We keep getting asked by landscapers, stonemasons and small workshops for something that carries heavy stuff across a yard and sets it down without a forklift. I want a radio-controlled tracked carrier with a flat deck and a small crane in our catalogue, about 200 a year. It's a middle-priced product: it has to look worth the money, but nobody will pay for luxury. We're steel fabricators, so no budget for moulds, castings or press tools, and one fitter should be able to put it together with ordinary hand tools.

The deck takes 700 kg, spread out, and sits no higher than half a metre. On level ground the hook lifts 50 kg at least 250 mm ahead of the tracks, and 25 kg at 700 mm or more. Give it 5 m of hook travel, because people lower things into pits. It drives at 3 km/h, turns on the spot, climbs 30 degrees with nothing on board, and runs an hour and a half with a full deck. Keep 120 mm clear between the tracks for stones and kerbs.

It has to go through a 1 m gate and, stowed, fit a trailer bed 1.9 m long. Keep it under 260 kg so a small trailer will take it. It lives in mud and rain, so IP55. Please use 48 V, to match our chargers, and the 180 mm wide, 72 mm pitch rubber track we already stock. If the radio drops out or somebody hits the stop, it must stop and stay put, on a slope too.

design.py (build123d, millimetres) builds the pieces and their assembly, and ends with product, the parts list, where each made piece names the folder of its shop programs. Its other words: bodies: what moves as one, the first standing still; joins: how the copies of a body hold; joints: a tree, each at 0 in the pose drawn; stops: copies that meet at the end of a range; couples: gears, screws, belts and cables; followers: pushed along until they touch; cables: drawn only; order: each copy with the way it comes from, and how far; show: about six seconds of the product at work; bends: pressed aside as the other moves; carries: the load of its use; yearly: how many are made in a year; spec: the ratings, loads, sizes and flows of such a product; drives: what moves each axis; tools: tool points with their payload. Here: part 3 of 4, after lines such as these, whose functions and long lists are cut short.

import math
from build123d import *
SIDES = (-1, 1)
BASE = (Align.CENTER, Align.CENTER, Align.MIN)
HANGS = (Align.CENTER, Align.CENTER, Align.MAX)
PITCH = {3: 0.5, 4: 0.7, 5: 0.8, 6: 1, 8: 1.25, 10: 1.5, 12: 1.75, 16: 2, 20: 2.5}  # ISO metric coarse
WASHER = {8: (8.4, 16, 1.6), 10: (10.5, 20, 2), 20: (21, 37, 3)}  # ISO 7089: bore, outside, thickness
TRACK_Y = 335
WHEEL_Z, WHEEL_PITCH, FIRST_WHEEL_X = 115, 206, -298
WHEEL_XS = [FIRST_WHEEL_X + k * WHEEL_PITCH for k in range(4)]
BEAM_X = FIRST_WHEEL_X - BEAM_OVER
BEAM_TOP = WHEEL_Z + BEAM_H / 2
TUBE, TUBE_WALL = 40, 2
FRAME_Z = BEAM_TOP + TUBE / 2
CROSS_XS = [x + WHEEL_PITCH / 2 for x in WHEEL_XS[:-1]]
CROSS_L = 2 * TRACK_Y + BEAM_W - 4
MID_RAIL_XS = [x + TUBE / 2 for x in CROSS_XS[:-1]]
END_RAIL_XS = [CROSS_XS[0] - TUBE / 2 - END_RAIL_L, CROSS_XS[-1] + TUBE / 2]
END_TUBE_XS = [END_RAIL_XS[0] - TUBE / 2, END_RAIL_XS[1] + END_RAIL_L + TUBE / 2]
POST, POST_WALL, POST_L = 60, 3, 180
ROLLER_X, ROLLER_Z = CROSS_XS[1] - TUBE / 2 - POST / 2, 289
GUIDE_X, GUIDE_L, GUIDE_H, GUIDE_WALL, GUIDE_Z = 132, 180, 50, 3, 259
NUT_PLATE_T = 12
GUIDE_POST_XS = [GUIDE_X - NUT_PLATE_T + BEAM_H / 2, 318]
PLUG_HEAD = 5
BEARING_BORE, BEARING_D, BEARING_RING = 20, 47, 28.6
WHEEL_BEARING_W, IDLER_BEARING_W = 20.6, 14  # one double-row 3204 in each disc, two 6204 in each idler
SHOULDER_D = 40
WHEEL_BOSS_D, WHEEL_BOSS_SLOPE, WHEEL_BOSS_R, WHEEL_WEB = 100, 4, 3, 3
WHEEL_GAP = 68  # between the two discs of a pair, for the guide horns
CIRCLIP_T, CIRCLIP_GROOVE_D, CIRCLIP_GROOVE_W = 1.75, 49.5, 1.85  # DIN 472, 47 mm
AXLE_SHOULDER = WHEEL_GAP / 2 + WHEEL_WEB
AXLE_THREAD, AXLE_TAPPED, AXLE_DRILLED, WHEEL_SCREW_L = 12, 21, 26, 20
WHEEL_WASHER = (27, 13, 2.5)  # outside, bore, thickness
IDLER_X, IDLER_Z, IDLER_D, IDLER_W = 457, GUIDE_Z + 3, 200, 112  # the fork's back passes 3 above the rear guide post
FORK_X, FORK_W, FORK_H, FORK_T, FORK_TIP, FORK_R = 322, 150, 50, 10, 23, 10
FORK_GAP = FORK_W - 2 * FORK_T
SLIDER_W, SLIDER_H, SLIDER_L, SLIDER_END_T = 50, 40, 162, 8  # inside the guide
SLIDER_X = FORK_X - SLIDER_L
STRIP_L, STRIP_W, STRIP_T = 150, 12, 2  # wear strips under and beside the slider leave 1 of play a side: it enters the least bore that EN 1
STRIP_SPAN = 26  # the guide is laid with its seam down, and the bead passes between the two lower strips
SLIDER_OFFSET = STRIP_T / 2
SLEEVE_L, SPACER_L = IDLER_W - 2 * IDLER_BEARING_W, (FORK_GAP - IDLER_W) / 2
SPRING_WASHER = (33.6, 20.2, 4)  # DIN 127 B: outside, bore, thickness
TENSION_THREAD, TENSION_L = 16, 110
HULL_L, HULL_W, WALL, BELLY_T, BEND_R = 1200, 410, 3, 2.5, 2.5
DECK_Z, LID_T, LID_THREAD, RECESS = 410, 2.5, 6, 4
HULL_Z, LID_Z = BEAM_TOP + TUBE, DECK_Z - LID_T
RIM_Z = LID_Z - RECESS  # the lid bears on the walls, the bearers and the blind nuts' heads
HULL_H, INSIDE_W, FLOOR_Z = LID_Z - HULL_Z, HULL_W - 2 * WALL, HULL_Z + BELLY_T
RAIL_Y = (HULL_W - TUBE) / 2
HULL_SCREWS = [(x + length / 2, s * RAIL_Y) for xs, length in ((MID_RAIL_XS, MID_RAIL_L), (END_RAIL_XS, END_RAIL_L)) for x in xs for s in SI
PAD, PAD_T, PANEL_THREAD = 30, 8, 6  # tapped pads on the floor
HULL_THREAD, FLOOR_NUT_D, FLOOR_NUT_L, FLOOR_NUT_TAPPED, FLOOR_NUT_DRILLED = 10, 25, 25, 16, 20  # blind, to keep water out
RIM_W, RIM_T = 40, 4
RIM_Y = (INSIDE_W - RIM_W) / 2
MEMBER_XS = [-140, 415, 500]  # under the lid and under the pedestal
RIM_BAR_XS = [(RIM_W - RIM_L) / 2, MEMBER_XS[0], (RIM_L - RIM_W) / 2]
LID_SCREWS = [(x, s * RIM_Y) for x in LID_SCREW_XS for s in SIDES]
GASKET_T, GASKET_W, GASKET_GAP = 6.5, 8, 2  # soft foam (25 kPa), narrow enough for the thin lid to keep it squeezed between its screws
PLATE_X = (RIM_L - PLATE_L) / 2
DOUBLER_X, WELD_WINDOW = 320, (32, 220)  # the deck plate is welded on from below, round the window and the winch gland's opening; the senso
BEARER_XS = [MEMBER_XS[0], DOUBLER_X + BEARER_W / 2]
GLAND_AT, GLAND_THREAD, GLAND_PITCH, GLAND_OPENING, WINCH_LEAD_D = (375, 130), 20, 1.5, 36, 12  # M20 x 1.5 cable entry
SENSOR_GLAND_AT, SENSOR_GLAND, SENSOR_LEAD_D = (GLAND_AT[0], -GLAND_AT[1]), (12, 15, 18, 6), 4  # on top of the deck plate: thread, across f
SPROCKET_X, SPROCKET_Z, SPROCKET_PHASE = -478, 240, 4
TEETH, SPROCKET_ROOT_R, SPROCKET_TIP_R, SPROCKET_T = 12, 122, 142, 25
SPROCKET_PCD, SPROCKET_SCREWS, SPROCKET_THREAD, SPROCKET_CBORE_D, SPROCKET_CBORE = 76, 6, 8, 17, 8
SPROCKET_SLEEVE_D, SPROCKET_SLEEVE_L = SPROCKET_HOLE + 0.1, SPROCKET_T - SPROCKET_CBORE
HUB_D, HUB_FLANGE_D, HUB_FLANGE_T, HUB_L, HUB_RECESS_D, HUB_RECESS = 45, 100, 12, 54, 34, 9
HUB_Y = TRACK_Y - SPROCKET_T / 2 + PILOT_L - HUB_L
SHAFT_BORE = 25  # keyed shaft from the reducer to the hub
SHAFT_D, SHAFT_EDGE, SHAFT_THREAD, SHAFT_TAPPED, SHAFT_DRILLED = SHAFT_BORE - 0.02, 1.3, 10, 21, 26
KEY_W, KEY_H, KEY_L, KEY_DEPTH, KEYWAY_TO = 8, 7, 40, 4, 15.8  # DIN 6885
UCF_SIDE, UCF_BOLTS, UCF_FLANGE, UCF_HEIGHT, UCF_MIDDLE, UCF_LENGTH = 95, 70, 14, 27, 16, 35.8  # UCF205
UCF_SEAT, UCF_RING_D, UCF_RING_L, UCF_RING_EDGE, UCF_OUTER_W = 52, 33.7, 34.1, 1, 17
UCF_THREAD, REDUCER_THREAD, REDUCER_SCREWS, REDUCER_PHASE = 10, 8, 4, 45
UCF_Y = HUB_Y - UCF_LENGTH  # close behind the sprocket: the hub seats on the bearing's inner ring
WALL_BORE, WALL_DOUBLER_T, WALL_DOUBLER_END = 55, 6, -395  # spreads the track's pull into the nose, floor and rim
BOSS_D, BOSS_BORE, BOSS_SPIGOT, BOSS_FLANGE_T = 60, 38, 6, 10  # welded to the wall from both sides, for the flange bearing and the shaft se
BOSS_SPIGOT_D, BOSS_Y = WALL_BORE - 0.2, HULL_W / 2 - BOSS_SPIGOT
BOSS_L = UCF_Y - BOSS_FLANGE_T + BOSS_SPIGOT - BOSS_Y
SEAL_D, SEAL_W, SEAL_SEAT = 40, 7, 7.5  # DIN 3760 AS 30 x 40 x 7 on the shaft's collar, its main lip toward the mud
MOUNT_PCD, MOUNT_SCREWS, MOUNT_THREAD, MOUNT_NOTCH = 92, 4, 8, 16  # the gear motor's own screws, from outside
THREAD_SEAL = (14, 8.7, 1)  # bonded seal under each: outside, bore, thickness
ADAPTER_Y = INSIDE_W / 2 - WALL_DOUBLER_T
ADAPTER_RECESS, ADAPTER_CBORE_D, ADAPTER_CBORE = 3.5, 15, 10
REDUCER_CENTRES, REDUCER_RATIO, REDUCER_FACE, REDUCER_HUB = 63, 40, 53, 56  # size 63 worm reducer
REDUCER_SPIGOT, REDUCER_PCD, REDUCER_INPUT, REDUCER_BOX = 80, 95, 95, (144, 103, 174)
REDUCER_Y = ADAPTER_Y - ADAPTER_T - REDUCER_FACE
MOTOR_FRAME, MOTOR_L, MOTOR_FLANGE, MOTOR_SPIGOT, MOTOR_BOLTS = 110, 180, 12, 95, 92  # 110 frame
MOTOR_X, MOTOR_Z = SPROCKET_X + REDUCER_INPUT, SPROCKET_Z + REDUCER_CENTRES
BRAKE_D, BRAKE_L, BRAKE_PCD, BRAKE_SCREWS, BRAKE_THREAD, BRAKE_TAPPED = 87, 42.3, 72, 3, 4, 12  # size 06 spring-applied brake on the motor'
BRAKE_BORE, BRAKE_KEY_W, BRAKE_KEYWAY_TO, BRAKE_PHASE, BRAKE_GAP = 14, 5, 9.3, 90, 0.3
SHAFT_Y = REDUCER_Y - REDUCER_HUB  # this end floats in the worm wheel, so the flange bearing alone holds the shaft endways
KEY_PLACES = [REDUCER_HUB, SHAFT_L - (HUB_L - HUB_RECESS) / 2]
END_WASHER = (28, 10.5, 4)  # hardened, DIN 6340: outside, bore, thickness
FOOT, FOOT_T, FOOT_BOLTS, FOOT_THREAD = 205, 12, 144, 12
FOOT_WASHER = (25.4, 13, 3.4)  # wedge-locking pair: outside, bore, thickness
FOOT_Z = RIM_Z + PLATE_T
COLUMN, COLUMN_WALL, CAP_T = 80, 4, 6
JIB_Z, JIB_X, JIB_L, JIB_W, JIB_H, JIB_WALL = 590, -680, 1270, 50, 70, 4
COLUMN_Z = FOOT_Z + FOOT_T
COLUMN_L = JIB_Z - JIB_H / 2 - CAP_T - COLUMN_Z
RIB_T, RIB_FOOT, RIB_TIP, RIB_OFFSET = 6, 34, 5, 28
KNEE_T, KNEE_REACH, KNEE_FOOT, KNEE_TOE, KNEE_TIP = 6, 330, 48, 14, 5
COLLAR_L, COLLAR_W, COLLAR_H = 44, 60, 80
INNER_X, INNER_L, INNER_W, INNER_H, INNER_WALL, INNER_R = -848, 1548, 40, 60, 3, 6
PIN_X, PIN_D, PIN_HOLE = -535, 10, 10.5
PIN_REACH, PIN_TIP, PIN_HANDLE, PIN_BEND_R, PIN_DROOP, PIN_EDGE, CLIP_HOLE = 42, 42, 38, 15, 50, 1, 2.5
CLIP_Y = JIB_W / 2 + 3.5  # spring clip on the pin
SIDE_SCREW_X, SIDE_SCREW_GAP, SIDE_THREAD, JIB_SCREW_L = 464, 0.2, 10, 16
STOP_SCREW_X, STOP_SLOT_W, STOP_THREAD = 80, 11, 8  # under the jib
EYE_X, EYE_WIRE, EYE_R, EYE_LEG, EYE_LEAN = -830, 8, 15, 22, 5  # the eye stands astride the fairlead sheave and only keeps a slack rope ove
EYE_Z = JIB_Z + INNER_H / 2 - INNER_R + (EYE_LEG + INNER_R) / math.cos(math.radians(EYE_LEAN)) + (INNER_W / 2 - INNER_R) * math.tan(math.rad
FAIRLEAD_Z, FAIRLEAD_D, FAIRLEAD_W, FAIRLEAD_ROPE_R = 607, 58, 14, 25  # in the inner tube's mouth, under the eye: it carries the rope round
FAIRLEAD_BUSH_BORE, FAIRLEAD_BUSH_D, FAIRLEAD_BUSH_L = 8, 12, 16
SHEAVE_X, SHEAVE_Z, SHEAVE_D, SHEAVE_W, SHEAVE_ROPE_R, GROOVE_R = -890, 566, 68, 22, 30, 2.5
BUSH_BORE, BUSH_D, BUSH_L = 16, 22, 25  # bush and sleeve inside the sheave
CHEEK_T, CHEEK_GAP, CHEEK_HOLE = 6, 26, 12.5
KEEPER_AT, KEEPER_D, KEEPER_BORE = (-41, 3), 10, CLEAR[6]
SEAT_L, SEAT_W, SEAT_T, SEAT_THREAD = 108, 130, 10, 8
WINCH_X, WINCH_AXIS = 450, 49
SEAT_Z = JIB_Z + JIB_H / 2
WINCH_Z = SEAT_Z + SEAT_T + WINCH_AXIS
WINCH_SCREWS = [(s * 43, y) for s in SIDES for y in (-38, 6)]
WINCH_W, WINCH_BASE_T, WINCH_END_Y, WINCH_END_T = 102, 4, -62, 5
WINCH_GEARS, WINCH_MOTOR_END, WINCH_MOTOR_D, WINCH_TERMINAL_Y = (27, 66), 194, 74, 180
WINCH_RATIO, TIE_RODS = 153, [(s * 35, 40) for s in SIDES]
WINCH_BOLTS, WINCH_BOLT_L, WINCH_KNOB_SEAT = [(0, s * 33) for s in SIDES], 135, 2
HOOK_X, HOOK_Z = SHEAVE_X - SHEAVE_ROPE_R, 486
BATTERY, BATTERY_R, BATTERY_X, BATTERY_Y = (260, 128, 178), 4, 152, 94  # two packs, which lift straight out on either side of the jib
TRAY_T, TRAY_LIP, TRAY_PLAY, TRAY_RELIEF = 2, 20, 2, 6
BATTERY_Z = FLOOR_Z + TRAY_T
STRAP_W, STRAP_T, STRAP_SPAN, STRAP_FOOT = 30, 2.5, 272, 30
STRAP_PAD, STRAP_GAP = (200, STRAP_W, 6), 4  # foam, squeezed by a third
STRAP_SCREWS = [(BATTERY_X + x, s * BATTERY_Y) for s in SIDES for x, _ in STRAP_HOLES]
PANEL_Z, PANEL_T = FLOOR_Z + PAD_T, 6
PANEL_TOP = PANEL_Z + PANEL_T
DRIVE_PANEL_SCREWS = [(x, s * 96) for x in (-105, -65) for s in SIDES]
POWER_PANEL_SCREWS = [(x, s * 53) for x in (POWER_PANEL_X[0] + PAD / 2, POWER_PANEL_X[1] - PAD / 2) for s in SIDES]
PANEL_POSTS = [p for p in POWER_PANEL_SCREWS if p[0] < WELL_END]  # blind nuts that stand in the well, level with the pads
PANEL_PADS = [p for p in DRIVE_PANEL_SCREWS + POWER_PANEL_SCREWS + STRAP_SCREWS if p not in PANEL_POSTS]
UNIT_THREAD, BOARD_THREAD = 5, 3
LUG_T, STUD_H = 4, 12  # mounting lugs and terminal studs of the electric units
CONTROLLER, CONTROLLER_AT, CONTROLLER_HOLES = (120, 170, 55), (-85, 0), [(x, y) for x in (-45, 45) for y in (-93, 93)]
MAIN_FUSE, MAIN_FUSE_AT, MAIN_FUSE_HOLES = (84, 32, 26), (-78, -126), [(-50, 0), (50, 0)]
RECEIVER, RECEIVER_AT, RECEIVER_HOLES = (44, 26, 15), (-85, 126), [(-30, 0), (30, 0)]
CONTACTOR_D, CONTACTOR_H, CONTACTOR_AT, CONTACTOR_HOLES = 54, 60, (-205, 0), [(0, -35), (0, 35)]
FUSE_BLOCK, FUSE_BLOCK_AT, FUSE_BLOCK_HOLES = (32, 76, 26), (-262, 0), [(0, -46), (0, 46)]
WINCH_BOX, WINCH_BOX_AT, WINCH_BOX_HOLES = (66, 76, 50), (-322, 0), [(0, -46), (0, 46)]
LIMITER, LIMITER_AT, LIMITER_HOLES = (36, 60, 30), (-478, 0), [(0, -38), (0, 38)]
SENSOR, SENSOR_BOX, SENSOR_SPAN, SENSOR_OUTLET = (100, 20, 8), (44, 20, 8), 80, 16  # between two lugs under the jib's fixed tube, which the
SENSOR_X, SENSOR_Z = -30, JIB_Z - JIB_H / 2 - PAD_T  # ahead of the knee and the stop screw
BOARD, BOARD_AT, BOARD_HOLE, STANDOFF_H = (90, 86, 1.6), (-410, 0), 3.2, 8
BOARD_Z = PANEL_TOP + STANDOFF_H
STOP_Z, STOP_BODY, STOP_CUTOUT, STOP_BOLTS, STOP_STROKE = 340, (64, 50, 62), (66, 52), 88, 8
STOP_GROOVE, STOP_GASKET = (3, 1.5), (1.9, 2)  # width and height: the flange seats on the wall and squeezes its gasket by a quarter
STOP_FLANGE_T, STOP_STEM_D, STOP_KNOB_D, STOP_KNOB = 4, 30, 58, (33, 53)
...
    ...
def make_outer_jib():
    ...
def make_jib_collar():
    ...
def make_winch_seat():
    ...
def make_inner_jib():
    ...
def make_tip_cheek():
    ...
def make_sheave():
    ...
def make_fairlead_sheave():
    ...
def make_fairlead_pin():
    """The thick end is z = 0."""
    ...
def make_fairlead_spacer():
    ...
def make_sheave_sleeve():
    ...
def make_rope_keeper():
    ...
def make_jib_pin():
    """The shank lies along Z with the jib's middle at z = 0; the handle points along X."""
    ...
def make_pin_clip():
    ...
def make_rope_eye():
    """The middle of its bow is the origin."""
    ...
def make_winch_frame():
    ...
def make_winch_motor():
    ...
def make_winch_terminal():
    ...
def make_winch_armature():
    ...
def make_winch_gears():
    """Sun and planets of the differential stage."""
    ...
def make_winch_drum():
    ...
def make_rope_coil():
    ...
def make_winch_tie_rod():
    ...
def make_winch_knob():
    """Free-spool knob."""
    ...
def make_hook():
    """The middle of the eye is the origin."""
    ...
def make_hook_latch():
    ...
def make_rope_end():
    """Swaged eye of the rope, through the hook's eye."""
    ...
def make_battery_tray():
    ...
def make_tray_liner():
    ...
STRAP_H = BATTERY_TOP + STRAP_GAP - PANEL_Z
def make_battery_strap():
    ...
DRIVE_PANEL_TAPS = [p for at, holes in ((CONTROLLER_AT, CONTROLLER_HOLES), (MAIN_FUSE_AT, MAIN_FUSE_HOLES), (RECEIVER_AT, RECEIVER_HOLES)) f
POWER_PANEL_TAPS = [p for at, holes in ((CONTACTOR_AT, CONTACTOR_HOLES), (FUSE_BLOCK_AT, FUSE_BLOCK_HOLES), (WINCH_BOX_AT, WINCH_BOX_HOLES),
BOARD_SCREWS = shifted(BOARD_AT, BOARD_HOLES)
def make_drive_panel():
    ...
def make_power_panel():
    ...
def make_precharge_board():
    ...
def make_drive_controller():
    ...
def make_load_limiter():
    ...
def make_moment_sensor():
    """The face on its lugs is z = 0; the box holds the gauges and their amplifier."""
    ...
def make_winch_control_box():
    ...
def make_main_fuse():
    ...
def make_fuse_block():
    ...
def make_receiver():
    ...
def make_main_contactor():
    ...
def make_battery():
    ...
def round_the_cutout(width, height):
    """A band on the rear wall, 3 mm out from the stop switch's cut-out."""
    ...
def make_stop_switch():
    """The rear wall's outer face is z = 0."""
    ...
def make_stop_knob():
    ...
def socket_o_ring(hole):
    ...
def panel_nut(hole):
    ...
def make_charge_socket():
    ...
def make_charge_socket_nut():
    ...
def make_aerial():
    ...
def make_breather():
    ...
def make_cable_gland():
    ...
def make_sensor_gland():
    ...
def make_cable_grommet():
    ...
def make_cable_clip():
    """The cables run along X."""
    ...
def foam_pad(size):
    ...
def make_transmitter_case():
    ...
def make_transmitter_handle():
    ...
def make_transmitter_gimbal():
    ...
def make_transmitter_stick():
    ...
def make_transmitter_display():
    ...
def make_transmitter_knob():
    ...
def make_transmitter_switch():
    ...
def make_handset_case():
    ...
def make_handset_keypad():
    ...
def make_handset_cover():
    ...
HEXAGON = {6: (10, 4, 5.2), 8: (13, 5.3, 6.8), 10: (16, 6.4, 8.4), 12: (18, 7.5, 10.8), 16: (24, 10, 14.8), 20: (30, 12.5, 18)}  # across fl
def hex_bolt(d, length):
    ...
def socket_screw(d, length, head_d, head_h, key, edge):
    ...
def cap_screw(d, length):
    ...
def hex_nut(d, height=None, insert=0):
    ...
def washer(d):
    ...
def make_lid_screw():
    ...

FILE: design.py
def make_standoff():
    flats, stud, undercut = 5.5, 6, 1.5 * PITCH[3]
    with BuildPart() as standoff:
        Cylinder(0.59 * flats, STANDOFF_H, align=BASE)
        chamfer(standoff.edges().filter_by(GeomType.CIRCLE), 0.08 * flats)
        with BuildSketch():
            RegularPolygon(flats / 2, 6, major_radius=False, rotation=30)
        extrude(amount=STANDOFF_H, mode=Mode.INTERSECT)
        with Locations((0, 0, STANDOFF_H)):
            Cylinder(3 / 2, stud, align=HANGS, mode=Mode.SUBTRACT)
        Cylinder(3 / 2 - 0.65 * PITCH[3], undercut, align=HANGS)
        with Locations((0, 0, -undercut)):
            Cylinder(3 / 2, stud - undercut, align=HANGS)
        chamfer(standoff.edges().group_by(Axis.Z)[0], 0.6 * PITCH[3])
    return standoff.part


def bearing_inner_ring(width):
    return ring(BEARING_RING, BEARING_BORE, width)


def bearing_outer_ring(width):
    with BuildPart() as outer:
        add(ring(BEARING_D, BEARING_RING + 0.1, width))
        with Locations((0, 0, 0), (0, 0, width)):
            Cylinder(SHOULDER_D / 2, 0.6, mode=Mode.SUBTRACT)  # the seals lie a little deep
    return outer.part


def make_spring_washer():
    with BuildPart() as lock:
        add(ring(*SPRING_WASHER))
        with Locations((SPRING_WASHER[0] / 2, 0, SPRING_WASHER[2] / 2)):
            Box(SPRING_WASHER[1], 1.5, 3 * SPRING_WASHER[2], rotation=(30, 0, 0), mode=Mode.SUBTRACT)
    return lock.part

def make_circlip():
    outer, back, gap = CIRCLIP_GROOVE_D / 2, 4.4, 7.3
    with BuildPart() as clip:
        with BuildSketch():
            Circle(outer)
            with Locations((0, -0.2 * back)):
                Circle(outer - 0.8 * back, mode=Mode.SUBTRACT)
            with Locations(*[(s * 6.2, 3.9 - outer) for s in SIDES]):
                Circle(2.9)
                Circle(1.25, mode=Mode.SUBTRACT)
            Rectangle(gap, 2 * outer, align=(Align.CENTER, Align.MAX), mode=Mode.SUBTRACT)
        extrude(amount=CIRCLIP_T)
    return clip.part


def tube_plug(side, wall, deep):
    """Ribbed plug for a square tube."""
    sleeve, skin = wall + 1.2, 1.6

    def outline(inset, z):
        with BuildSketch(Plane.XY.offset(z)) as section:
            RectangleRounded(side - 2 * inset, side - 2 * inset, max(2 * wall - inset, 0.5))
        return section.sketch

    with BuildPart() as plug:
        extrude(outline(0, 0), PLUG_HEAD)
        fillet(plug.edges().group_by(Axis.Z)[-1], 0.4 * PLUG_HEAD)
        extrude(outline(sleeve, -deep), deep)
        for k in range(1, 5):
            extrude(outline(wall, -deep * k / 4.6), 0.9)
        extrude(outline(sleeve + skin, -deep), deep, mode=Mode.SUBTRACT)
    return plug.part


# ================================================================ places
ACROSS, UPRIGHT, STANDING, DOWNWARD = Rot(0, 0, 90), Rot(0, -90, 0), Rot(90, 0, 0), Rot(180, 0, 0)
REARWARD, FORWARD = Location(Plane.YZ), Rot(0, -90, 0)


def facing(way, x, y, z, turn=0):
    """The piece's z points along way x Y; turn lifts its x."""
    return Location((x, y, z), (-90 * way, 0, 0)) * Rot(0, 0, -way * turn)


def on_drive(s, y, turn=SPROCKET_PHASE):
    return facing(s, SPROCKET_X, s * y, SPROCKET_Z, turn)


def on_idler(s, way, v):
    return facing(way, IDLER_X, s * TRACK_Y + way * v, IDLER_Z)


def on_slider(s):
    return Pos(SLIDER_X, s * TRACK_Y + SLIDER_OFFSET, GUIDE_Z + SLIDER_OFFSET)


def on_motor(s):
    return Pos(MOTOR_X, s * REDUCER_Y, MOTOR_Z) * REARWARD


def on_rear_wall(y, z):
    return Pos(HULL_L / 2, y, z) * REARWARD


AXLES = [(x, s * TRACK_Y, z) for s in SIDES for x, z in [*((x, WHEEL_Z) for x in WHEEL_XS), (ROLLER_X, ROLLER_Z)]]
DISCS = [(way, *axle) for axle in AXLES for way in SIDES]
IDLER_ENDS = [(s, way) for s in SIDES for way in SIDES]
DISC_PLACES = [facing(way, x, y, z) for way, x, y, z in DISCS]
IDLER_BEARING_PLACES = [on_idler(s, way, SLEEVE_L / 2) for s, way in IDLER_ENDS]
SHAFT_ENDS = [on_drive(s, HUB_Y + HUB_L - HUB_RECESS) for s in SIDES]
SPROCKET_SEATS = [on_drive(s, TRACK_Y + SPROCKET_T / 2 - SPROCKET_CBORE) * Pos(*p) for s in SIDES for p in circle_of(SPROCKET_PCD, SPROCKET_SCREWS)]
UCF_SEATS = [on_drive(s, UCF_Y + UCF_FLANGE, 0) * Pos(*p) for s in SIDES for p in square_of(UCF_BOLTS)]
MOTOR_SEATS = [on_motor(s) * Pos(*p, MOTOR_FLANGE) for s in SIDES for p in square_of(MOTOR_BOLTS)]
MOUNT_SEATS = [on_drive(s, HULL_W / 2, 0) * Pos(*p) for s in SIDES for p in circle_of(MOUNT_PCD, MOUNT_SCREWS)]
BRAKE_HOLES = circle_of(BRAKE_PCD, BRAKE_SCREWS, BRAKE_PHASE)
BRAKE_PLACES = [on_motor(s) * Pos(0, 0, MOTOR_L) for s in SIDES]
STRIP_PLACES = [*(Pos(STRIP_L / 2, s * STRIP_SPAN / 2, -SLIDER_H / 2) * DOWNWARD for s in SIDES), Pos(STRIP_L / 2, -SLIDER_W / 2, 0) * STANDING]
BATTERY_PLACES = [Pos(BATTERY_X, s * BATTERY_Y) for s in SIDES]
HULL_SEATS = [Pos(*p, HULL_Z - TUBE_WALL) * DOWNWARD for p in HULL_SCREWS]
FOOT_SEATS = [Pos(PLATE_X + x, y, COLUMN_Z) for x, y in square_of(FOOT_BOLTS)]
ON_SENSOR = Pos(SENSOR_X, 0, SENSOR_Z) * DOWNWARD
SENSOR_SEATS = [ON_SENSOR * Pos(s * SENSOR_SPAN / 2, 0) for s in SIDES]
ON_WINCH = Location(Plane((WINCH_X, 0, WINCH_Z), x_dir=(-1, 0, 0), z_dir=(0, 1, 0)))
ON_TRANSMITTER = Pos(*TRANSMITTER_AT, DECK_Z) * Rot(0, 0, TRANSMITTER_TURN)
ON_HANDSET = Pos(*HANDSET_AT, DECK_Z) * Rot(0, 0, HANDSET_TURN)
ON_PIN = facing(-1, PIN_X, 0, JIB_Z, 180 + PIN_DROOP)
IN_GROOVE = Pos(0, 0, O_RING_GROOVE[1] / 2)
UNDER_JIB = Pos(STOP_SCREW_X, 0, JIB_Z - JIB_H / 2) * DOWNWARD
CHEEK_Y = CHEEK_GAP / 2 + CHEEK_T
KEEPER_X, KEEPER_Z = SHEAVE_X + KEEPER_AT[0], SHEAVE_Z + KEEPER_AT[1]

if __name__ == "__main__":
    def each(places, piece):
        return [place * piece for place in places]

    def lifted(places, z):
        return [place * Pos(0, 0, z) for place in places]

    assembly = Compound(children=[
        *each([Pos(x, -CROSS_L / 2, FRAME_Z) * ACROSS for x in CROSS_XS], make_cross_tube()),  # Cross tube
        *each([Pos(x, -HULL_W / 2, FRAME_Z) * ACROSS for x in END_TUBE_XS], make_end_tube()),  # End tube
        *each([Pos(x, s * RAIL_Y, FRAME_Z) for x in MID_RAIL_XS for s in SIDES], make_middle_rail()),  # Middle rail
        *each([Pos(x, s * RAIL_Y, FRAME_Z) for x in END_RAIL_XS for s in SIDES], make_end_rail()),  # End rail
        *each([Pos(BEAM_X, s * TRACK_Y, WHEEL_Z) for s in SIDES], make_track_beam()),  # Track beam
        *each([Pos(ROLLER_X, s * TRACK_Y, BEAM_TOP) * UPRIGHT for s in SIDES], make_roller_post()),  # Roller post
        *each([Pos(x, s * TRACK_Y, BEAM_TOP) * Rot(0, 0, 90 - 90 * s) * UPRIGHT for s in SIDES for x in GUIDE_POST_XS], make_guide_post()),  # Guide post
        *each([Pos(GUIDE_X, s * TRACK_Y, GUIDE_Z) for s in SIDES], make_idler_guide()),  # Idler guide
        *each([Pos(GUIDE_X - NUT_PLATE_T, s * TRACK_Y, GUIDE_Z) * REARWARD for s in SIDES], make_nut_plate()),  # Nut plate
        *each([facing(1, *axle) for axle in AXLES], make_wheel_axle()),  # Wheel axle
        *each([facing(s, x, s * CROSS_L / 2, FRAME_Z) for s in SIDES for x in CROSS_XS], tube_plug(TUBE, TUBE_WALL, 13)),  # Tube plug
        *each([Pos(ROLLER_X, s * TRACK_Y, BEAM_TOP + POST_L) for s in SIDES], tube_plug(POST, POST_WALL, 12)),  # Post plug

        *each(lifted(DISC_PLACES, WHEEL_GAP / 2), make_road_wheel()),  # Road wheel
        *each(lifted(DISC_PLACES, WHEEL_GAP / 2), make_wheel_hub()),  # Wheel hub
        *each(lifted(DISC_PLACES, AXLE_SHOULDER), bearing_inner_ring(WHEEL_BEARING_W)),  # Wheel bearing inner ring
        *each(lifted(DISC_PLACES, AXLE_SHOULDER), bearing_outer_ring(WHEEL_BEARING_W)),  # Wheel bearing outer ring
        *each(lifted(DISC_PLACES, AXLE_SHOULDER + WHEEL_BEARING_W + 0.05), make_circlip()),  # Circlip
        *each(lifted(DISC_PLACES, AXLE_SHOULDER + WHEEL_BEARING_W), ring(*WHEEL_WASHER)),  # Wheel washer
        *each(lifted(DISC_PLACES, AXLE_SHOULDER + WHEEL_BEARING_W + WHEEL_WASHER[2]), socket_screw(AXLE_THREAD, WHEEL_SCREW_L, 18, 7, 8, 1.2)),  # Wheel screw

        *each([Pos(FORK_X, s * TRACK_Y, IDLER_Z) * REARWARD for s in SIDES], make_fork_back()),  # Fork back
        *each([on_idler(s, way, FORK_GAP / 2) for s, way in IDLER_ENDS], make_fork_arm()),  # Fork arm
        *each([on_slider(s) for s in SIDES], make_fork_slider()),  # Fork slider
        *each([on_slider(s) * place for s in SIDES for place in STRIP_PLACES], make_wear_strip()),  # Wear strip
        *each([on_slider(s) * Pos(-SLIDER_END_T, 0, 0) * REARWARD for s in SIDES], make_slider_end()),  # Slider end
        *each([on_idler(s, s, 0) for s in SIDES], make_idler()),  # Idler
        *each(lifted(IDLER_BEARING_PLACES, -WHEEL_WEB), make_idler_hub()),  # Idler hub
        *each(IDLER_BEARING_PLACES, bearing_inner_ring(IDLER_BEARING_W)),  # Idler bearing inner ring
        *each(IDLER_BEARING_PLACES, bearing_outer_ring(IDLER_BEARING_W)),  # Idler bearing outer ring
        *each([on_idler(s, s, 0) for s in SIDES], make_idler_axle()),  # Idler axle
        *each([on_idler(s, s, -SLEEVE_L / 2) for s in SIDES], make_idler_sleeve()),  # Idler sleeve
        *each([on_idler(s, way, IDLER_W / 2) for s, way in IDLER_ENDS], make_idler_spacer()),  # Idler spacer
        *each([on_idler(s, way, FORK_W / 2) for s, way in IDLER_ENDS], washer(20)),  # Idler washer
        *each([on_idler(s, way, FORK_W / 2 + WASHER[20][2]) for s, way in IDLER_ENDS], make_spring_washer()),  # Idler spring washer
        *each([on_idler(s, way, FORK_W / 2 + WASHER[20][2] + SPRING_WASHER[2]) for s, way in IDLER_ENDS], hex_nut(20, insert=6)),  # Idler nut
        *each([Pos(SLIDER_X - SLIDER_END_T - TENSION_L, s * TRACK_Y, GUIDE_Z) * FORWARD for s in SIDES], hex_bolt(TENSION_THREAD, TENSION_L)),  # Tension screw
        *each([Pos(GUIDE_X - NUT_PLATE_T, s * TRACK_Y, GUIDE_Z) * FORWARD for s in SIDES], hex_nut(TENSION_THREAD)),  # Tension lock nut
        *each([Pos(0, s * TRACK_Y, 0) for s in SIDES], make_track()),  # Track

        Pos(0, 0, HULL_Z) * make_belly(),  # Belly-1
        *each([Pos(0, s * (HULL_W - WALL) / 2 + WALL / 2, HULL_Z) * STANDING for s in SIDES], make_side_wall()),  # Side wall
        *each([Pos(0, s * (INSIDE_W - WALL_DOUBLER_T) / 2 + WALL_DOUBLER_T / 2, HULL_Z) * STANDING for s in SIDES], make_wall_doubler()),  # Wall doubler
        *each([on_drive(s, BOSS_Y, 0) for s in SIDES], make_bearing_boss()),  # Bearing boss
        *each([on_drive(s, UCF_Y - BOSS_FLANGE_T, 0) for s in SIDES], make_bearing_flange()),  # Bearing flange
        *each([Pos(0, s * RIM_Y, RIM_Z - RIM_T) for s in SIDES], make_side_rim()),  # Side rim
        *each([Pos(x, 0, RIM_Z - RIM_T) * ACROSS for x in RIM_BAR_XS], make_rim_bar()),  # Rim bar
        *each([Pos(x, -INSIDE_W / 2, RIM_Z - RIM_T - TUBE / 2) * ACROSS for x in MEMBER_XS], make_cross_member()),  # Cross member
        Pos(DOUBLER_X, 0, RIM_Z - RIM_T) * make_doubler(),  # Doubler-1
        Pos(PLATE_X, 0, RIM_Z) * make_deck_plate(),  # Deck plate-1
        *each([Pos(x, 0, RIM_Z) * ACROSS for x in BEARER_XS], make_lid_bearer()),  # Lid bearer
        *each([Pos(*p, FLOOR_Z) * DOWNWARD for p in HULL_SCREWS], make_floor_nut()),  # Floor nut
        *each([Pos(*p, LID_Z) for p in LID_SCREWS] + [on_rear_wall(*at) * Pos(0, 0, -BELLY_T) for at in STOP_SCREWS] + [Pos(*p, PANEL_Z) for p in PANEL_POSTS], make_blind_nut()),  # Blind nut
        *each([Pos(*p, FLOOR_Z) for p in PANEL_PADS] + lifted(SENSOR_SEATS, -PAD_T), make_panel_pad()),  # Panel pad
        *each(lifted(BATTERY_PLACES, FLOOR_Z), make_battery_tray()),  # Battery tray
        *each(HULL_SEATS, washer(10)),  # Hull washer
        *each(lifted(HULL_SEATS, WASHER[10][2]), cap_screw(HULL_THREAD, 20)),  # Hull screw
        Pos(0, 0, RIM_Z + (RECESS - GASKET_T) / 2) * make_lid_gasket(),  # Lid gasket-1
        Pos(0, 0, LID_Z) * make_lid(),  # Lid-1
        *each([Pos(*p, DECK_Z) for p in LID_SCREWS], make_lid_screw()),  # Lid screw

        *each([Pos(SPROCKET_X, s * REDUCER_Y, SPROCKET_Z) for s in SIDES], make_reducer_case()),  # Reducer case
        *each([on_drive(s, REDUCER_Y) for s in SIDES], make_worm_wheel()),  # Worm wheel
        *each([on_motor(s) for s in SIDES], make_worm()),  # Worm
        *each([on_motor(s) for s in SIDES], make_motor_stator()),  # Motor stator
        *each([on_motor(s) for s in SIDES], make_motor_rotor()),  # Motor rotor
        *each(MOTOR_SEATS, washer(8)),  # Motor washer
        *each(lifted(MOTOR_SEATS, WASHER[8][2]), cap_screw(8, 25)),  # Motor screw
        *each(BRAKE_PLACES, make_brake_body()),  # Brake body
        *each(BRAKE_PLACES, make_brake_disc()),  # Brake disc
        *each([place * Pos(*p, BRAKE_L) for place in BRAKE_PLACES for p in BRAKE_HOLES], cap_screw(BRAKE_THREAD, 50)),  # Brake screw
        *each([on_drive(s, REDUCER_Y + REDUCER_FACE, 0) for s in SIDES], make_reducer_adapter()),  # Reducer adapter
        *each([on_drive(s, ADAPTER_Y - ADAPTER_CBORE, 0) * Pos(*p) for s in SIDES for p in circle_of(REDUCER_PCD, REDUCER_SCREWS, REDUCER_PHASE)], cap_screw(REDUCER_THREAD, 20)),  # Adapter screw
        *each(MOUNT_SEATS, ring(*THREAD_SEAL)),  # Thread seal
        *each(lifted(MOUNT_SEATS, THREAD_SEAL[2]), cap_screw(MOUNT_THREAD, 25)),  # Mount screw
        *each([on_drive(s, BOSS_Y + BOSS_L - SEAL_SEAT, 0) for s in SIDES], make_shaft_seal()),  # Shaft seal
        *each([on_drive(s, UCF_Y, 0) for s in SIDES], make_flange_bearing_housing()),  # Flange bearing housing
        *each([on_drive(s, UCF_Y + UCF_MIDDLE, 0) for s in SIDES], make_flange_bearing_outer_ring()),  # Flange bearing outer ring
        *each([on_drive(s, UCF_Y + UCF_LENGTH - UCF_RING_L, 0) for s in SIDES], make_flange_bearing_inner_ring()),  # Flange bearing inner ring
        *each(UCF_SEATS, washer(10)),  # Flange washer
        *each(lifted(UCF_SEATS, WASHER[10][2]), cap_screw(UCF_THREAD, 30)),  # Flange screw
        *each([on_drive(s, SHAFT_Y) for s in SIDES], make_drive_shaft()),  # Drive shaft
        *each([on_drive(s, SHAFT_Y + z) * Pos(SHAFT_BORE / 2 - KEY_DEPTH, 0, 0) * Rot(0, 90, 0) for s in SIDES for z in KEY_PLACES], make_parallel_key()),  # Parallel key
        *each(SHAFT_ENDS, ring(*END_WASHER)),  # Shaft washer
        *each(lifted(SHAFT_ENDS, END_WASHER[2]), hex_bolt(SHAFT_THREAD, 20)),  # Shaft bolt
        *each([on_drive(s, HUB_Y) for s in SIDES], make_sprocket_hub()),  # Sprocket hub
        *each([on_drive(s, TRACK_Y - SPROCKET_T / 2) for s in SIDES], make_sprocket()),  # Sprocket
        *each(lifted(SPROCKET_SEATS, -SPROCKET_SLEEVE_L), make_sprocket_sleeve()),  # Sprocket sleeve
        *each(SPROCKET_SEATS, washer(8)),  # Sprocket washer
        *each(lifted(SPROCKET_SEATS, WASHER[8][2]), cap_screw(SPROCKET_THREAD, 30)),  # Sprocket screw

        Pos(PLATE_X, 0, FOOT_Z) * make_pedestal_foot(),  # Pedestal foot-1
        Pos(PLATE_X, 0, COLUMN_Z) * UPRIGHT * make_column(),  # Column-1
        Pos(PLATE_X, 0, COLUMN_Z + COLUMN_L) * make_column_cap(),  # Column cap-1
        *each([Pos(PLATE_X, 0, COLUMN_Z) * Rot(0, 0, turn) * Pos(COLUMN / 2, s * RIB_OFFSET + RIB_T / 2, 0) * STANDING for turn in (0, 180) for s in SIDES], make_column_rib()),  # Column rib
        Pos(PLATE_X - COLUMN / 2, KNEE_T / 2, COLUMN_Z) * STANDING * make_jib_knee(),  # Jib knee-1
        Pos(JIB_X, 0, JIB_Z) * make_outer_jib(),  # Outer jib-1
        Pos(JIB_X, 0, JIB_Z + (JIB_H - COLLAR_H) / 2 + JIB_WALL) * make_jib_collar(),  # Jib collar-1
        Pos(WINCH_X, 0, SEAT_Z) * make_winch_seat(),  # Winch seat-1
        *each(FOOT_SEATS, ring(*FOOT_WASHER)),  # Foot washer
        *each(lifted(FOOT_SEATS, FOOT_WASHER[2]), hex_bolt(FOOT_THREAD, 30)),  # Foot bolt
        *each([facing(s, SIDE_SCREW_X, s * (INNER_W / 2 + SIDE_SCREW_GAP + JIB_SCREW_L), JIB_Z) for s in SIDES], socket_screw(SIDE_THREAD, JIB_SCREW_L, 0, 0, 5, 0)),  # Side screw
        *each([facing(s, SIDE_SCREW_X, s * JIB_W / 2, JIB_Z) for s in SIDES], hex_nut(SIDE_THREAD)),  # Side screw nut
        UNDER_JIB * hex_nut(STOP_THREAD),  # Jib stop nut-1
        UNDER_JIB * Pos(0, 0, HEXAGON[STOP_THREAD][2]) * socket_screw(STOP_THREAD, JIB_SCREW_L, 14, 4.4, 5, 3.6),  # Jib stop screw-1
        ON_PIN * make_jib_pin(),  # Jib pin-1
        ON_PIN * Pos(0, 0, -CLIP_Y) * make_pin_clip(),  # Pin clip-1
        Pos(INNER_X, 0, JIB_Z) * make_inner_jib(),  # Inner jib-1
        *each([Pos(SHEAVE_X, y, SHEAVE_Z) * STANDING for y in (-CHEEK_GAP / 2, CHEEK_Y)], make_tip_cheek()),  # Tip cheek
        Pos(EYE_X, 0, EYE_Z) * ACROSS * make_rope_eye(),  # Rope eye-1
        facing(1, EYE_X, -FAIRLEAD_W / 2, FAIRLEAD_Z) * make_fairlead_sheave(),  # Fairlead sheave-1
        facing(1, EYE_X, -FAIRLEAD_BUSH_L / 2, FAIRLEAD_Z) * ring(FAIRLEAD_BUSH_D, FAIRLEAD_BUSH_BORE, FAIRLEAD_BUSH_L, 0.4),  # Fairlead bush-1
        *each([facing(-s, EYE_X, s * (INNER_W / 2 - INNER_WALL), FAIRLEAD_Z) for s in SIDES], make_fairlead_spacer()),  # Fairlead spacer
        facing(-1, EYE_X, INNER_W / 2, FAIRLEAD_Z) * make_fairlead_pin(),  # Fairlead pin-1
        facing(1, SHEAVE_X, -SHEAVE_W / 2, SHEAVE_Z) * make_sheave(),  # Sheave-1
        facing(1, SHEAVE_X, -BUSH_L / 2, SHEAVE_Z) * ring(BUSH_D, BUSH_BORE, BUSH_L, 0.4),  # Sheave bush-1
        facing(1, SHEAVE_X, -CHEEK_GAP / 2, SHEAVE_Z) * make_sheave_sleeve(),  # Sheave sleeve-1
        facing(1, SHEAVE_X, CHEEK_Y, SHEAVE_Z) * hex_bolt(12, 55),  # Sheave bolt-1
        facing(-1, SHEAVE_X, -CHEEK_Y, SHEAVE_Z) * hex_nut(12, insert=3.6),  # Sheave nut-1
        facing(1, KEEPER_X, -CHEEK_GAP / 2, KEEPER_Z) * make_rope_keeper(),  # Rope keeper-1
        facing(-1, KEEPER_X, -CHEEK_Y, KEEPER_Z) * hex_bolt(6, 45),  # Keeper bolt-1
        facing(1, KEEPER_X, CHEEK_Y, KEEPER_Z) * hex_nut(6, insert=1.8),  # Keeper nut-1

        ON_WINCH * make_winch_frame(),  # Winch frame-1
        ON_WINCH * make_winch_motor(),  # Winch motor-1
        *each([ON_WINCH * Pos(s * (WINCH_MOTOR_D / 2 + 2), 0, WINCH_TERMINAL_Y) * Rot(0, 90 * s, 0) for s in SIDES], make_winch_terminal()),  # Winch terminal
        ON_WINCH * make_winch_armature(),  # Winch armature-1
        *each([ON_WINCH * Pos(*p, WINCH_MOTOR_END) for p in WINCH_BOLTS], socket_screw(5, WINCH_BOLT_L, 8.5, 3, 4, 0.5)),  # Winch motor bolt
        ON_WINCH * make_winch_gears(),  # Winch gears-1
        ON_WINCH * make_winch_drum(),  # Winch drum-1
        ON_WINCH * make_rope_coil(),  # Rope coil-1
        *each([ON_WINCH * Pos(*p, WINCH_END_Y) for p in TIE_RODS], make_winch_tie_rod()),  # Winch tie rod
        ON_WINCH * Pos(0, 0, WINCH_END_Y) * make_winch_knob(),  # Winch knob-1
        *each([Pos(WINCH_X + x, y, SEAT_Z + SEAT_T + WINCH_BASE_T) for x, y in WINCH_SCREWS], cap_screw(SEAT_THREAD, 12)),  # Winch screw
        Pos(HOOK_X, 0, HOOK_Z) * make_hook(),  # Hook-1
        Pos(HOOK_X, 0, HOOK_Z) * make_hook_latch(),  # Hook latch-1
        Pos(HOOK_X, 0, HOOK_Z) * make_rope_end(),  # Rope end-1

        *each(lifted(BATTERY_PLACES, BATTERY_Z), make_battery()),  # Battery

        *each(lifted(BATTERY_PLACES, FLOOR_Z + TRAY_LIP), make_tray_liner()),  # Tray liner
        *each(lifted(BATTERY_PLACES, PANEL_Z), make_battery_strap()),  # Battery strap
        *each(lifted(BATTERY_PLACES, PANEL_Z + STRAP_H), foam_pad(STRAP_PAD)),  # Strap pad
        Pos(0, 0, PANEL_Z) * make_drive_panel(),  # Drive panel-1
        Pos(0, 0, PANEL_Z) * make_power_panel(),  # Power panel-1
        *each([Pos(*p, PANEL_TOP) for p in DRIVE_PANEL_SCREWS + POWER_PANEL_SCREWS], cap_screw(PANEL_THREAD, 12)),  # Panel screw
        *each([Pos(*p, PANEL_Z + STRAP_T) for p in STRAP_SCREWS], cap_screw(PANEL_THREAD, 10)),  # Strap screw
        Pos(*CONTROLLER_AT, PANEL_TOP) * make_drive_controller(),  # Drive controller-1
        Pos(*RECEIVER_AT, PANEL_TOP) * make_receiver(),  # Receiver-1
        Pos(*LIMITER_AT, PANEL_TOP) * make_load_limiter(),  # Load limiter-1
        ON_SENSOR * make_moment_sensor(),  # Moment sensor-1
        *each(lifted(SENSOR_SEATS, SENSOR[2]), cap_screw(PANEL_THREAD, 16)),  # Sensor screw
        Pos(*WINCH_BOX_AT, PANEL_TOP) * make_winch_control_box(),  # Winch control box-1
        Pos(*MAIN_FUSE_AT, PANEL_TOP) * make_main_fuse(),  # Main fuse-1
        Pos(*FUSE_BLOCK_AT, PANEL_TOP) * make_fuse_block(),  # Fuse block-1
        Pos(*CONTACTOR_AT, PANEL_TOP) * make_main_contactor(),  # Main contactor-1
        *each([Pos(*p, PANEL_TOP + LUG_T) for p in DRIVE_PANEL_TAPS + POWER_PANEL_TAPS], cap_screw(UNIT_THREAD, 10)),  # Unit screw
        Pos(*BOARD_AT, BOARD_Z) * make_precharge_board(),  # Precharge board-1
        *each([Pos(*p, PANEL_TOP) for p in BOARD_SCREWS], make_standoff()),  # Standoff
        *each([Pos(*p, BOARD_Z + BOARD[2]) for p in BOARD_SCREWS], cap_screw(3, 6)),  # Board screw
        on_rear_wall(0, STOP_Z) * make_stop_switch(),  # Stop switch-1
        on_rear_wall(0, STOP_Z) * make_stop_knob(),  # Stop knob-1
        on_rear_wall(0, STOP_Z) * Pos(0, 0, STOP_GROOVE[1] - STOP_GASKET[1]) * round_the_cutout(*STOP_GASKET),  # Stop gasket-1
        *each([on_rear_wall(*at) * Pos(0, 0, STOP_FLANGE_T) for at in STOP_SCREWS], cap_screw(LID_THREAD, 16)),  # Stop switch screw
        on_rear_wall(*CHARGE_AT) * make_charge_socket(),  # Charge socket-1
        on_rear_wall(*CHARGE_AT) * IN_GROOVE * socket_o_ring(CHARGE_THREAD),  # Charge socket O-ring-1
        on_rear_wall(*CHARGE_AT) * Pos(0, 0, -BELLY_T) * DOWNWARD * make_charge_socket_nut(),  # Charge socket nut-1
        on_rear_wall(*AERIAL_AT) * make_aerial(),  # Aerial-1
        on_rear_wall(*BREATHER_AT) * make_breather(),  # Breather-1
        *each([on_rear_wall(*at) * IN_GROOVE for at in (AERIAL_AT, BREATHER_AT)], socket_o_ring(AERIAL_THREAD)),  # Panel O-ring
        *each([on_rear_wall(*at) * Pos(0, 0, -BELLY_T) * DOWNWARD for at in (AERIAL_AT, BREATHER_AT)], panel_nut(AERIAL_THREAD)),  # Panel nut
        Pos(*GLAND_AT, RIM_Z) * DOWNWARD * make_cable_gland(),  # Cable gland-1
        Pos(*GLAND_AT, FOOT_Z) * make_cable_grommet(),  # Cable grommet-1
        Pos(*SENSOR_GLAND_AT, FOOT_Z) * make_sensor_gland(),  # Sensor gland-1
        *each([facing(-s, x, s * INSIDE_W / 2, z) for s in SIDES for z in CABLE_CLIP_ZS for x in CABLE_CLIP_XS] + [facing(-1, x, -KNEE_T / 2, KNEE_CLIP_Z) for x in KNEE_CLIP_XS], make_cable_clip()),  # Cable clip

        ON_TRANSMITTER * make_transmitter_case(),  # Transmitter case-1
        ON_TRANSMITTER * Pos(TRANSMITTER[0] / 2, 0, HANDLE_Z) * make_transmitter_handle(),  # Transmitter handle-1
        *each([ON_TRANSMITTER * Pos(*p, TRANSMITTER[2] - GIMBAL_DEPTH) for p in GIMBALS], make_transmitter_gimbal()),  # Transmitter gimbal
        *each([ON_TRANSMITTER * Pos(*p, TRANSMITTER[2] - GIMBAL_DEPTH + 3) for p in GIMBALS], make_transmitter_stick()),  # Transmitter stick
        ON_TRANSMITTER * Pos(DISPLAY_X, 0, TRANSMITTER[2] - 2) * make_transmitter_display(),  # Transmitter display-1
        ON_TRANSMITTER * Pos(*RADIO_KNOB_AT, TRANSMITTER[2]) * make_transmitter_knob(),  # Transmitter knob-1
        *each([ON_TRANSMITTER * Pos(*p, TRANSMITTER[2]) for p in RADIO_SWITCHES], make_transmitter_switch()),  # Transmitter switch
        ON_HANDSET * make_handset_case(),  # Handset case-1
        ON_HANDSET * Pos(14, 0, HANDSET[2] - 2) * make_handset_keypad(),  # Handset keypad-1
        ON_HANDSET * Pos(-34, 0, HANDSET[2] - 2) * make_handset_cover(),  # Handset cover-1
    ])


# ================================================================ product
YELLOW, BLACK, ZINC, DARK = "#f0a608 paint", "#202124 plastic", "zinc steel", "blackened steel"
BLACK_ANODISED = "#2c2d31 anodised"
S235, S355 = "mild steel S235", "structural steel S355"
POLYETHYLENE = "HDPE"
SHAFT_STEEL = "alloy steel 42CrMo4"  # the bar is sold quenched and tempered to 650 MPa and is cut as sold
WHEEL_BEARING = "double-row angular contact ball bearing 3204-2RS C3, 20 x 47 x 20.6, sealed"
IDLER_BEARING = "BEARING 6204"  # the sealed 6204-2RS C3
REDUCER = "worm gear reducer NMRV063, 40 to 1, 25 mm hollow output"
MOTOR = "brushless DC motor 48 V 1.5 kW 3000 rpm, 110 frame, with Hall sensors, thermistor and a rear shaft end"
BRAKE = "spring-applied brake 4 N m, 48 V 20 W, bore 14, 87 x 42.3, flange"
WINCH = "winch 900 kg: planetary reducer 153 to 1 with load brake, drum and 8.5 m of 4 mm wire rope"
WINCH_MOTOR = "permanent-magnet DC motor 48 V 600 W 2400 rpm, 74 mm can"
UCF = "flanged bearing unit UCF205, shaft 25, bolts 70 apart"
HOOK = "eye hook 500 kg with latch, on a swaged rope eye"
STOP = "emergency stop and battery disconnect switch 48 V 125 A with an early-break normally closed contact 48 V 3 A, latching, IP65, with gasket"
RADIO = "two-stick radio transmitter 2.4 GHz, 6 channels, with cells"
HAND_RADIO = "winch handset 433 MHz, two buttons, with cell"
X_WAY, Y_WAY, Z_WAY = [1, 0, 0], [0, 1, 0], [0, 0, 1]
UP, DOWN, FRONT, REAR = Z_WAY, [0, 0, -1], [-1, 0, 0], X_WAY


def made(name, material=S235, finish=YELLOW, **more):
    return {name: {"folder": name.lower().replace(" ", "_"), "material": material, "finish": finish, **more}}


def bought(name, what, finish=None, material=None, grams=None, **more):
    return {name: {key: value for key, value in {"bought": what, "finish": finish, "material": material, "grams": grams, **more}.items() if value is not None}}


def thread(d, start, end, male=False, pitch=None):
    return {"male": male, "d": d, "pitch": pitch or PITCH[d], "from": list(start), "to": list(end)}


def copies(name, count, first=1):
    return [f"{name}-{k}" for k in range(first, first + count)]


def of_side(k, *names):
    """Copies on side k (0 left, 1 right); a (name, count) has that many on each side."""
    return [c for n in names for name, count in [n if isinstance(n, tuple) else (n, 1)] for c in copies(name, count, k * count + 1)]


def put(names, way, travel, **more):
    return {"put": [names] if isinstance(names, str) else list(names), "from": list(way), "travel": travel, **more}


def put_along(names, *path):
    return {"put": [names] if isinstance(names, str) else list(names), "path": [list(move) for move in path]}


def group(name, *steps):
    return {"group": name, "steps": [s for step in steps for s in (step if isinstance(step, list) else [step])]}


def first(*names):
    return {"put": list(names)}


def sideways(way):
    return [0, way, 0]


pieces = {}
